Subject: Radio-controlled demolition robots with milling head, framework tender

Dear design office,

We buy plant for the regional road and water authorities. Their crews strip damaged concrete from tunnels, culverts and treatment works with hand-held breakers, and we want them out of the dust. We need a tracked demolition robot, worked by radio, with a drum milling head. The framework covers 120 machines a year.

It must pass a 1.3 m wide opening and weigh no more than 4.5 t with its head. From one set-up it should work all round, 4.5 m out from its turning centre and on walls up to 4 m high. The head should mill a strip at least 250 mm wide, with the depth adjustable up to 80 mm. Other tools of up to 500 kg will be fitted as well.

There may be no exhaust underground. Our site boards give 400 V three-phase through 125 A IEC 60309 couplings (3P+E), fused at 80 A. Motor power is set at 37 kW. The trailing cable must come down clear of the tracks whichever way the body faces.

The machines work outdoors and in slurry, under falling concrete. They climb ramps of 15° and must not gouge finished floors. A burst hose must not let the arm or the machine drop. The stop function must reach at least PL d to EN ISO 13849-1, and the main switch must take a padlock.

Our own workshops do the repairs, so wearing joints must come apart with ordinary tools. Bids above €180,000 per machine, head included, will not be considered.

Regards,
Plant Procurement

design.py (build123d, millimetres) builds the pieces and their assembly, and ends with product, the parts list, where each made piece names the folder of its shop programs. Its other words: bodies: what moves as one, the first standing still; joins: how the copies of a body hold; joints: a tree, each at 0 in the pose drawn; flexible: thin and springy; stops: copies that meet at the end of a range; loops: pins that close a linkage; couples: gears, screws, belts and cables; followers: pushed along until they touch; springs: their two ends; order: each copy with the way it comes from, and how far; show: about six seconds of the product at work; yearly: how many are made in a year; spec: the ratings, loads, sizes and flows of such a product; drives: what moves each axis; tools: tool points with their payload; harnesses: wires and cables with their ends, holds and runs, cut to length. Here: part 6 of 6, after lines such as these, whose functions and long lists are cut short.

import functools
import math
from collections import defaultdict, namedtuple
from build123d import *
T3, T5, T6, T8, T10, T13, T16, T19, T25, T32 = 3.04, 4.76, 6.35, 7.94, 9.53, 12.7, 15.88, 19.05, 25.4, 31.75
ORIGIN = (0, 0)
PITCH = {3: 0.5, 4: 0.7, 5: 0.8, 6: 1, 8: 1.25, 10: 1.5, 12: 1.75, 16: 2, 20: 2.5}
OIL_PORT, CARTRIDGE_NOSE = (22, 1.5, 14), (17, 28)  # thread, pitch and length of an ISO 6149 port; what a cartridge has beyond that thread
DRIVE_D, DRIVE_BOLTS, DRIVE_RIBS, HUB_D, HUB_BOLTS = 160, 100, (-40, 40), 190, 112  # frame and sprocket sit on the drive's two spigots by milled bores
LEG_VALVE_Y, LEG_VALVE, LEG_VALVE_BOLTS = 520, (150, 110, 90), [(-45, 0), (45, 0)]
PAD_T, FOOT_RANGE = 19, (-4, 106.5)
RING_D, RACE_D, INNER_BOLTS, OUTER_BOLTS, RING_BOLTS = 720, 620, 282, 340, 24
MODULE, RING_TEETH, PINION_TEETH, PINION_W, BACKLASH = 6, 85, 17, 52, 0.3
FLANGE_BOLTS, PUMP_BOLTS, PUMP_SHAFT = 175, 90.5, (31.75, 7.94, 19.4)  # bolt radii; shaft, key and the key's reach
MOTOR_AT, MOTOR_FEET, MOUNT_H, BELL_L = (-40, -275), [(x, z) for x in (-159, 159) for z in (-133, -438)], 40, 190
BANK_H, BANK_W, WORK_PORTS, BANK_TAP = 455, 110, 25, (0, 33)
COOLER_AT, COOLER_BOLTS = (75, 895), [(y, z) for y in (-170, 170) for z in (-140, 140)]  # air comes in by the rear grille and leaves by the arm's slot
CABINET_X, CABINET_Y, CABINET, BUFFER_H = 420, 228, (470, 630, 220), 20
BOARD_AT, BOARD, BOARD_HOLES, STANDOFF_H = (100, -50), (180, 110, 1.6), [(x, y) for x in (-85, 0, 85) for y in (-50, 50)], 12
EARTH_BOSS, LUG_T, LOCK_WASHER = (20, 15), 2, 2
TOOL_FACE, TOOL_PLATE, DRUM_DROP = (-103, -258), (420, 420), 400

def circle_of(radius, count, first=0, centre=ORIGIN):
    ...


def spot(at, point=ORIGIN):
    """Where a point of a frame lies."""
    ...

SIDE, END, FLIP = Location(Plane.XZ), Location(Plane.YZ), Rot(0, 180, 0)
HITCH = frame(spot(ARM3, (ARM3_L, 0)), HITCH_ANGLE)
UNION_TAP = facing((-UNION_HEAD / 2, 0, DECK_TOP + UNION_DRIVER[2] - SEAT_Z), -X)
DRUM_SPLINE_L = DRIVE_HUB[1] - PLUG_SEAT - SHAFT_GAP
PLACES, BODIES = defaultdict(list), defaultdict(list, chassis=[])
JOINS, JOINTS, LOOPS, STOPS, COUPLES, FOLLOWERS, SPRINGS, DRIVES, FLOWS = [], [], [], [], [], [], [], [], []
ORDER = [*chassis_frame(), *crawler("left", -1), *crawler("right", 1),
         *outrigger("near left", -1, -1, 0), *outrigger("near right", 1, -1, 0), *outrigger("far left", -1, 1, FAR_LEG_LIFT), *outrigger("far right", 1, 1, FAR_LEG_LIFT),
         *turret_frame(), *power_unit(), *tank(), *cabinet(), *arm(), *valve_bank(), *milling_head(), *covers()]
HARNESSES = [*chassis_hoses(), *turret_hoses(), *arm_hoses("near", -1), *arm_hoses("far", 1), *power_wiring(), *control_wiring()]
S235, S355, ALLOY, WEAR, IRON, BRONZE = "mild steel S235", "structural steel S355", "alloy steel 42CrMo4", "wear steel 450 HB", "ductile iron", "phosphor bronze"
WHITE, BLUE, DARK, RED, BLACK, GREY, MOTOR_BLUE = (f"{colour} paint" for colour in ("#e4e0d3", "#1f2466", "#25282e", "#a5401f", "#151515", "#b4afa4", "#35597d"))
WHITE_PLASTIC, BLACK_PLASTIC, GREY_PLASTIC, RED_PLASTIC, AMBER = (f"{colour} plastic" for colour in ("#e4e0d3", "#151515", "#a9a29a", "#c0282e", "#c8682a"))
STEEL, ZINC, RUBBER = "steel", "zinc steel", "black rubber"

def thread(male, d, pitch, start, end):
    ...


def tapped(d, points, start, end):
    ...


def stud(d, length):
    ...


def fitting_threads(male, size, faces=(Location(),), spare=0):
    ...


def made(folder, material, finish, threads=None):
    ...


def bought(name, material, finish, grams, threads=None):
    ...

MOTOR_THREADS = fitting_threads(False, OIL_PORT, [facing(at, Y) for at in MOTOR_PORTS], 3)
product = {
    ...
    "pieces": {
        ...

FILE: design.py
        "Tensioner rod": bought("track tensioner: grease cylinder with fill valve and recoil spring, 330 long", "steel", "chrome", 1750, tapped(16, [ORIGIN], 0, 25)),
        "Travel motor": bought("hydraulic travel drive: piston motor 25 cm3, planetary gearbox 1:50, spring brake 3500 N m", "cast iron", DARK, 24000, tapped(12, circle_of(DRIVE_BOLTS, 8), 0, 22)),
        "Travel hub": bought("hydraulic travel drive: piston motor 25 cm3, planetary gearbox 1:50, spring brake 3500 N m", "cast iron", DARK, 24000, tapped(12, circle_of(HUB_BOLTS, 8), -T25 / 2, -T25 / 2 - 22)),
        "Leg valve": bought("two-section solenoid valve manifold, 24 V, CAN", "steel", ZINC, 7000, tapped(10, LEG_VALVE_BOLTS, 0, -20)),
        "Leg side": made("leg_side", S355, WHITE),
        "Leg back": made("leg_back", S355, WHITE),
        "Leg belly": made("leg_belly", S355, WHITE),
        "Lashing loop": made("lashing_loop", S355, WHITE),
        "Foot lug": made("foot_lug", S355, WHITE),
        "Foot sole": made("foot_sole", S355, WHITE),
        "Foot pad": made("foot_pad", "rubber NR", RUBBER),
        "Leg guard top": made("leg_guard_top", S235, WHITE),
        "Leg guard side": made("leg_guard_side", S235, WHITE),
        "Guard pin": made("guard_pin", S355, ZINC),
        "Slew bearing inner ring": bought("four-point ball slewing bearing 720 x 78, inner teeth module 6 x 85, lip seals", "steel", BLACK, 46000),
        "Slew bearing outer ring": bought("four-point ball slewing bearing 720 x 78, inner teeth module 6 x 85, lip seals", "steel", BLACK, 50000, tapped(16, circle_of(OUTER_BOLTS, RING_BOLTS), 0, -32)),
        "Slew motor": bought("hydraulic slew drive: orbit motor 100 cm3, planetary gearbox 1:6, spring brake 1800 N m, encoder", "cast iron", BLACK, 38000),
        "Slew motor shaft": bought("hydraulic slew drive: orbit motor 100 cm3, planetary gearbox 1:6, spring brake 1800 N m, encoder", "steel", STEEL, 4000, tapped(12, [ORIGIN], 0.5 - PINION_W, 26 - PINION_W)),
        "Slew pinion": made("slew_pinion", ALLOY, STEEL),
        "Rotary union body": bought("seven-way rotary union with a four-way slip ring", "cast iron", BLACK, 15000),
        "Rotary union spindle": bought("seven-way rotary union with a four-way slip ring", "steel", ZINC, 19000, [thread(False, 16, PITCH[16], spot(UNION_TAP), spot(UNION_TAP, (0, 0, -26)))]),
        "Union driver": made("union_driver", S235, ZINC),
        "Union peg": bought("shoulder screw ISO 7379 20 x 30, M16, with thread lock", "steel", STEEL, 180, stud(16, 22)),
        "Union collar": made("union_collar", "rubber NBR", RUBBER),
        "Deck": made("deck", S355, BLUE),
        "Access plug": bought("ribbed sealing plug for a 44 mm hole", "rubber NBR", RUBBER, 25),
        "Turret cheek": made("turret_cheek", S355, BLUE),
        "Right turret cheek": made("right_turret_cheek", S355, BLUE),
        "Sill": made("sill", S355, BLUE),
        "Rear wall": made("rear_wall", S355, BLUE),
        "Side bumper": made("side_bumper", S355, BLUE),
        "Hood stay": made("hood_stay", S355, BLUE),
        "Roof liner": made("roof_liner", S355, DARK),
        "Roof rail": made("roof_rail", S355, DARK),
        "Rail foot": made("rail_foot", S355, DARK),
        "Roof boss": made("roof_boss", S355, DARK),
        "Nose gusset": made("nose_gusset", S355, BLUE),
        "Tail gusset": made("tail_gusset", S355, BLUE),
        "Left hood": made("left_hood", "ASA", WHITE_PLASTIC),
        "Right hood": made("right_hood", "ASA", WHITE_PLASTIC),
        "Left nose skirt": made("left_nose_skirt", IRON, BLUE),
        "Right nose skirt": made("right_nose_skirt", IRON, BLUE),
        "Rear frame": made("rear_frame", "cast iron", BLUE),
        "Rear grille": made("rear_grille", S235, BLUE),
        "Stop bracket": made("stop_bracket", S235, BLUE),
        "Lamp shelf": made("lamp_shelf", S235, GREY),
        "Grille slat": made("grille_slat", S235, GREY),
        "Grille bar": made("grille_bar", S235, GREY),
        "Lamp lens": made("lamp_lens", "acrylic", AMBER),
        "Work lamp": bought("LED work lamp 24 V 27 W", "aluminium", BLACK, 700, tapped(8, [ORIGIN], 0, 16)),
        "Roof ledge": made("roof_ledge", S355, BLUE),
        "Roof plate": made("roof_plate", S355, WHITE),
        "Roof grommet": bought("edge grommet 150 x 80", "rubber EPDM", RUBBER, 58),
        "Cable post": made("cable_post", S355, BLACK),
        "Stop dowel": {"bought": "ISO2338 12x30"},
        "Cable arm hub": made("cable_arm_hub", S355, BLACK),
        "Cable guide": made("cable_guide", S235, BLACK),
        "Guide grommet": bought("sleeve grommet for a square opening of 53.5", "rubber EPDM", RUBBER, 37),
        "Cable saddle": made("cable_saddle", S235, BLACK),
        "Cable arm": made("cable_arm", S235, BLACK),
        "Cable spout": made("cable_spout", S355, BLACK),
        # This and the hose clamps come in halves that close round what they hold, and each is one solid here
        "Cable clamp": bought("two-piece cleat for a 26 mm cable or hose", "PA6", BLACK_PLASTIC, 30),
        "Mains plug": bought("IEC 60309 plug and coupler 3P+E 400 V 125 A", "PA6", RED_PLASTIC, 1100),
        "Mains coupler": bought("IEC 60309 plug and coupler 3P+E 400 V 125 A", "PA6", GREY_PLASTIC, 1300),
        "Pump motor": bought("induction motor 37 kW 400 V 66 A 1470 rpm, IEC 200 B35", "cast iron", MOTOR_BLUE, 175000),
        "Pump motor rotor": bought("induction motor 37 kW 400 V 66 A 1470 rpm, IEC 200 B35", "steel", STEEL, 75000),
        "Bell housing": bought("bell housing IEC 200 to SAE C", "aluminium", "aluminium", 11000, tapped(16, circle_of(PUMP_BOLTS, 2, 90), BELL_L, BELL_L - 25) + tapped(16, circle_of(FLANGE_BOLTS, 4, 45), 0, 26)),
        "Jaw coupling": bought("jaw coupling size 55, keyed bores 55 and 31.75", "steel", STEEL, 7000),
        "Hydraulic pump": bought("load-sensing piston pump 71 cm3, 250 bar, SAE C", "cast iron", BLACK, 33000),
        "Pump shaft": bought("load-sensing piston pump 71 cm3, 250 bar, SAE C", "steel", STEEL, 3000),
        "Motor mount": bought("rubber-metal mount 70 x 40, M16 stud and socket", "rubber NBR", RUBBER, 420, stud(16, 20) + tapped(16, [ORIGIN], MOUNT_H, MOUNT_H - 22)),
        "Valve bank": bought("nine-section proportional valve bank with relief valves, 24 V, CAN", "cast iron", BLACK, 52000, tapped(12, [BANK_TAP], BANK_H, BANK_H - 15)),
        "Pressure sensor": bought("pressure transmitter 400 bar, 4 to 20 mA, M12", "stainless steel", STEEL, 90, stud(12, 10)),
        "Tank shell": made("tank_shell", S235, DARK),
        "Tank lid": made("tank_lid", S235, DARK),
        "Tank end": made("tank_end", S235, DARK),
        "Tank stand": made("tank_stand", S235, DARK),
        "Suction valve": bought("weld-in shut-off valve DN32 with hose tail", S235, DARK, 450),
        "Drain port": bought("weld-in hose adapter DN10", S235, DARK, 110),
        "Tie bridge": bought("weld-on bridge for a cable tie", S235, DARK, 10),
        "Tank pad": made("tank_pad", S355, DARK),
        "Filter flange": made("filter_flange", S235, DARK),
        "Filter ring": bought("ORING 92x3", "rubber NBR", RUBBER, 3),
        "Hatch flange": made("hatch_flange", S235, DARK),
        "Hatch gasket": made("hatch_gasket", "rubber NBR", RUBBER),
        "Hatch cover": made("hatch_cover", S235, DARK),
        "Oil drain valve": bought("capped oil drain valve M20 with bonded seal", "steel", ZINC, 110, stud(20, 11)),
        "Tank socket": made("tank_socket", S355, DARK),
        "Tank breather": bought("filler breather 10 micron, M20", "PA6", BLACK_PLASTIC, 90, stud(20, 11)),
        "Oil sensor": bought("oil level and temperature sensor, M20", "stainless steel", STEEL, 250, stud(20, 11)),
        "Return filter": bought("tank-side return filter 10 micron, 160 L/min, with shut-off valve", "aluminium", "aluminium", 2600),
        "Oil cooler": bought("air-blast oil cooler 12 kW with fan 24 V 100 W", "aluminium", BLACK, 16000, tapped(10, COOLER_BOLTS, 0, 20)),
        "Cabinet shell": made("cabinet_shell", S235, GREY),
        "Mounting plate": made("mounting_plate", S235, GREY),
        "Cabinet end": made("cabinet_end", S235, GREY),
        "Cabinet rim": made("cabinet_rim", S235, GREY),
        "Cabinet gasket": made("cabinet_gasket", "foam", RUBBER),
        "Door spacer": bought("spacer ring 5.3 x 9 x 2", "steel", ZINC, 0.65),
        "Cabinet door": made("cabinet_door", S235, GREY),
        "Cabinet buffer": bought("rubber-metal mount 40 x 20, M10 stud and socket", "rubber NBR", RUBBER, 70, stud(10, 18) + tapped(10, [ORIGIN], BUFFER_H, 4)),
        "Circuit breaker": bought("three-pole circuit breaker 400 V 80 A, curve D, fit for isolation to IEC 60947-2, with rotary drive and shaft, shrouded and tap-off terminals, on its mounting foot", "PA6", WHITE_PLASTIC, 720),
        "Breaker shaft": bought("three-pole circuit breaker 400 V 80 A, curve D, fit for isolation to IEC 60947-2, with rotary drive and shaft, shrouded and tap-off terminals, on its mounting foot", "steel", ZINC, 65),
        "Switch bezel": bought("door-coupled main switch handle, red on yellow, IP65, with detents, door interlock and padlock holes", "PA6", "#e8c21c plastic", 50),
        "Switch handle": bought("door-coupled main switch handle, red on yellow, IP65, with detents, door interlock and padlock holes", "PA6", RED_PLASTIC, 35),
        "Contactor": bought("three-pole contactor 400 V 80 A with mirror contact, overload and phase relay, coil 24 V", "PA6", GREY_PLASTIC, 1900),
        "Soft starter": bought("soft starter 400 V 37 kW 72 A, control 24 V", "PA6", BLACK_PLASTIC, 2400),
        "Power supply": bought("fused power supply 400 V to 24 V 15 A", "aluminium", "aluminium", 1200),
        "Control breaker": bought("three-pole circuit breaker 400 V 6 A, curve C, terminals to 25 mm2, on its mounting foot", "PA6", WHITE_PLASTIC, 380),
        "Safety relay": bought("two-channel safety relay 24 V, PL e, with cross-fault and contactor monitoring, contacts 8 A", "PA6", AMBER, 200),
        "Earth boss": bought("weld-on earthing boss M8, 20 x 15, tinned, capped for painting", S235, ZINC, 31, tapped(8, [ORIGIN], EARTH_BOSS[1], 0)),
        "Radio receiver": bought("radio remote control receiver 24 V, CAN, with two stop relays and inner aerial", "PA6", BLACK_PLASTIC, 600),
        "Cable gland": bought("push-in sealing gland for 26 mm cable", "rubber NBR", RUBBER, 30),
        "Signal grommet": bought("split sealing grommet 60 x 60 for nine cables", "rubber NBR", RUBBER, 40),
        "Stop cable grommet": bought("split sealing grommet 60 x 60 for one cable", "rubber NBR", RUBBER, 40),
        "Controller board": made("controller_board", "FR4", "green plastic"),
        "Board standoff": bought("hexagon standoff M3 x 12, male and female", "brass", "brass", 2, stud(3, 5) + tapped(3, [ORIGIN], STANDOFF_H, STANDOFF_H - 7)),
        "Emergency stop button": bought("emergency stop button 22 mm, two break contacts 24 V 6 A", "PA6", RED_PLASTIC, 70, [thread(True, 22, 1.5, (0, 0, 0), (0, 0, -16))]),
        "Button nut": bought("panel nut M22x1.5", "PA6", BLACK_PLASTIC, 3, [thread(False, 22, 1.5, (0, 0, 0), (0, 0, 6))]),
        "Lower arm side": made("lower_arm_side", S355, WHITE),
        "Lower arm flange": made("lower_arm_flange", S355, WHITE),
        "Lower arm bulkhead": made("lower_arm_bulkhead", S355, WHITE),
        "Clamp pad": made("clamp_pad", S355, WHITE),
        "Middle arm side": made("middle_arm_side", S355, WHITE),
        "Middle arm top": made("middle_arm_top", S355, WHITE),
        "Arm top cover": made("arm_top_cover", S235, DARK),
        "Middle arm bottom": made("middle_arm_bottom", S355, WHITE),
        "Middle arm bulkhead": made("middle_arm_bulkhead", S355, WHITE),
        "Outer arm side": made("outer_arm_side", S355, WHITE),
        "Outer arm back": made("outer_arm_back", S355, WHITE),
        "Outer arm belly": made("outer_arm_belly", S355, WHITE),
        "Rocker": made("rocker", S355, WHITE),
        "Link side": made("link_side", S355, WHITE),
        "Link web": made("link_web", S355, WHITE),
        "Hitch cheek": made("hitch_cheek", S355, WHITE),
        "Hitch plate": made("hitch_plate", S355, WHITE),
        "Hose clamp": bought("two-piece clamp for three hoses, DIN 3015", "PA6", WHITE_PLASTIC, 110),
        "Deck hose clamp": bought("stacking clamp for four hoses, DIN 3015", "PA6", BLACK_PLASTIC, 190),
        "Swivel plate": made("swivel_plate", S355, WHITE),
        "Swivel spigot": made("swivel_spigot", S355, WHITE),
        "Index pin": bought("ball lock pin 20 x 60 with push button", "stainless steel", STEEL, 350),
        "Motor bracket arm": made("motor_bracket_arm", S355, WHITE),
        "Axle bracket arm": made("axle_bracket_arm", S355, WHITE),
        "Bracket rib": made("bracket_rib", S355, WHITE),
        "Motor roof": made("motor_roof", S355, WHITE),
        "Housing side": made("housing_side", S355, WHITE),
        "Housing wrap": made("housing_wrap", S355, WHITE),
        "Trunnion boss": made("trunnion_boss", S355, WHITE),
        "Trunnion bush": made("trunnion_bush", BRONZE, "bronze"),
        "Trunnion seal": bought("pin dust seal 125 x 140 x 4", "TPU", RUBBER, 17),
        "Trunnion ring": bought("hardened and ground inner ring IR 110 x 125 x 40", "bearing steel 100Cr6", STEEL, 860),
        "Swing stop": made("swing_stop", S355, WHITE),
        "Crank post": made("crank_post", S355, WHITE),
        "Spring crank": made("spring_crank", S355, WHITE),
        "Crank peg": made("crank_peg", S355, WHITE),
        "Anchor peg": made("anchor_peg", S355, WHITE),
        "Centring spring": made("centring_spring", "spring steel", BLACK),
        "Housing lug": made("housing_lug", S355, WHITE),
        "Rib eye": made("rib_eye", S355, WHITE),
        "Skid": made("skid", S355, BLACK),
        "Motor fender": made("motor_fender", S235, BLACK),
        "Drum shell": made("drum_shell", S355, DARK),
        "Drum disc": made("drum_disc", S355, DARK),
        "Drum drive disc": made("drum_drive_disc", S355, DARK),
        "Drum drive hub": made("drum_drive_hub", ALLOY, STEEL),
        "Hub plug": made("hub_plug", S355, ZINC),
        "Drum bearing hub": made("drum_bearing_hub", S355, DARK),
        "Drum bearing inner ring": bought("sealed spherical roller bearing BS2-2209-2RS, 45 x 85 x 28", "steel", STEEL, 290),
        "Drum bearing outer ring": bought("sealed spherical roller bearing BS2-2209-2RS, 45 x 85 x 28", "steel", STEEL, 380),
        "Stub axle": made("stub_axle", "steel C45", ZINC),
        "Drum motor": bought("radial piston hydraulic motor 400 cm3, 250 bar, splined shaft, inner drain valves, 70 bar shaft seal", "cast iron", BLACK, 30000, MOTOR_THREADS),
        "Drum motor shaft": bought("radial piston hydraulic motor 400 cm3, 250 bar, splined shaft, inner drain valves, 70 bar shaft seal", "steel", STEEL, 4500, tapped(16, [ORIGIN], -DRUM_SPLINE_L, 36 - DRUM_SPLINE_L)),
        "Hose coupling": bought("flat-face coupling pair ISO 16028 size 16 on a long M22x1.5 adapter with O-ring, 250 bar", "steel", ZINC, 1200, fitting_threads(True, OIL_PORT)),
        "Pick holder": bought("weld-on holder for a round-shank pick", S355, DARK, 420),
        "Left edge holder": bought("weld-on holder for a round-shank pick, 30 degrees left", S355, DARK, 420),
        "Right edge holder": bought("weld-on holder for a round-shank pick, 30 degrees right", S355, DARK, 420),
        "Pick": bought("round-shank carbide pick with spring sleeve", "steel", STEEL, 170),
        "Bolt M8x16": {"bought": "ISO4017 M8x16 with thread lock"},
        "Bolt M8x25": {"bought": "ISO4017 M8x25 with thread lock"},
        "Bolt M10x25": {"bought": "ISO4017 M10x25 with thread lock"},
        "Bolt M12x25": {"bought": "ISO4017 M12x25 with thread lock"},
        "Bolt M16x40": {"bought": "ISO4017 M16x40 with thread lock"},
        "Bolt M16x45": {"bought": "ISO4017 M16x45 with thread lock"},
        "Bolt M16x90": {"bought": "ISO4017 M16x90 with thread lock"},
        "Swivel bolt": {"bought": "ISO4017 M20x90, class 10.9"},
        "Swivel nut": bought("all-metal lock nut ISO 7042 M20, class 10", "steel", ZINC, 75, tapped(20, [ORIGIN], 0, 20)),
        "Skid bolt": {"bought": "ISO4017 M12x25"},
        "Earth bolt": bought("hexagon screw M8 x 16 with captive conical spring washer, DIN 6900-5", "steel", ZINC, 14, stud(8, 16 - LOCK_WASHER)),
        "Nut M5": {"bought": "ISO4032 M5"},
        "Screw M3x6": {"bought": "ISO4762 M3x6 with nylon patch"},
        "Screw M5x12": {"bought": "ISO4762 M5x12 with nylon patch"},
        "Screw M5x16": {"bought": "ISO4762 M5x16 with nylon patch"},
        "Screw M5x45": {"bought": "ISO4762 M5x45 with nylon patch"},
        "Screw M8x40": {"bought": "ISO4762 M8x40 with thread lock"},
        "Screw M12x35": {"bought": "ISO4762 M12x35 with thread lock"},
        "Screw M12x45": {"bought": "ISO4762 M12x45 with thread lock"},
        "Screw M16x50": {"bought": "ISO4762 M16x50 with thread lock"},
        "Button screw M8x16": {"bought": "ISO7380 M8x16 with nylon patch"},
        "Button screw M8x25": {"bought": "ISO7380 M8x25 with nylon patch"},
        "Button screw M10x16": {"bought": "ISO7380 M10x16 with nylon patch"},
        "Skirt washer": {"bought": "ISO7089 M8"},
        "Hood washer": {"bought": "ISO7089 M10"},
        "Swivel washer": bought("heavy washer DIN 7349 M20", "steel", ZINC, 74),
        "Skid washer": bought("wedge-locking washer pair M12, wide", "steel", ZINC, 7),
        "Guard washer": bought("large washer ISO 7093 M16", "steel", ZINC, 41),
        "Guard clip": {"bought": "DIN6799 12"},
    },
    "bodies": BODIES,
    "joins": JOINS,
    "joints": JOINTS,
    "stops": STOPS,
    "loops": LOOPS,
    "couples": COUPLES,
    "followers": FOLLOWERS,
    "springs": SPRINGS,
    "drives": DRIVES,
    "tools": [{"on": "Hitch plate-1", "at": spot(SIDE * HITCH, TOOL_FACE), "payload_kg": 500}],  # the heaviest tool: it hangs in place of the head, not on top of it
    "harnesses": HARNESSES,
    "order": ORDER,
    "show": [
        {"move": {"near left leg stroke": -100, "near right leg stroke": -100, "left track": 180, "right track": 180, "pump": 720}, "seconds": 0.8},
        {"move": {"near left leg stroke": 0, "near right leg stroke": 0, "far left leg stroke": 72, "far right leg stroke": 72,
                  "far left foot": -FOOT_RANGE[0], "far right foot": -FOOT_RANGE[0], "pump": 1440}, "seconds": 0.8},
        {"move": {"shoulder stroke": 160, "elbow stroke": 270, "wrist stroke": 180, "tilt stroke": -140, "drum": 360, "pump": 2520}, "seconds": 1.2},
        {"move": {"shoulder stroke": 275, "elbow stroke": 495, "wrist stroke": 250, "tilt stroke": 0, "drum": 1440, "pump": 3600}, "seconds": 1.2},
        {"move": {"slew": 35, "cable arm": -30, "head swing": 20, "drum": 2520, "pump": 5040}, "seconds": 1.5},
        {"move": {"slew": 0, "cable arm": 0, "shoulder stroke": 0, "elbow stroke": 0, "wrist stroke": 0, "head swing": 0, "drum": 2880, "pump": 6480}, "seconds": 1.5},
    ],
    "spec": {"grams": 3_990_000, "volts": 400, "watts": 37000, "use": "outdoor", "flows": FLOWS},
}
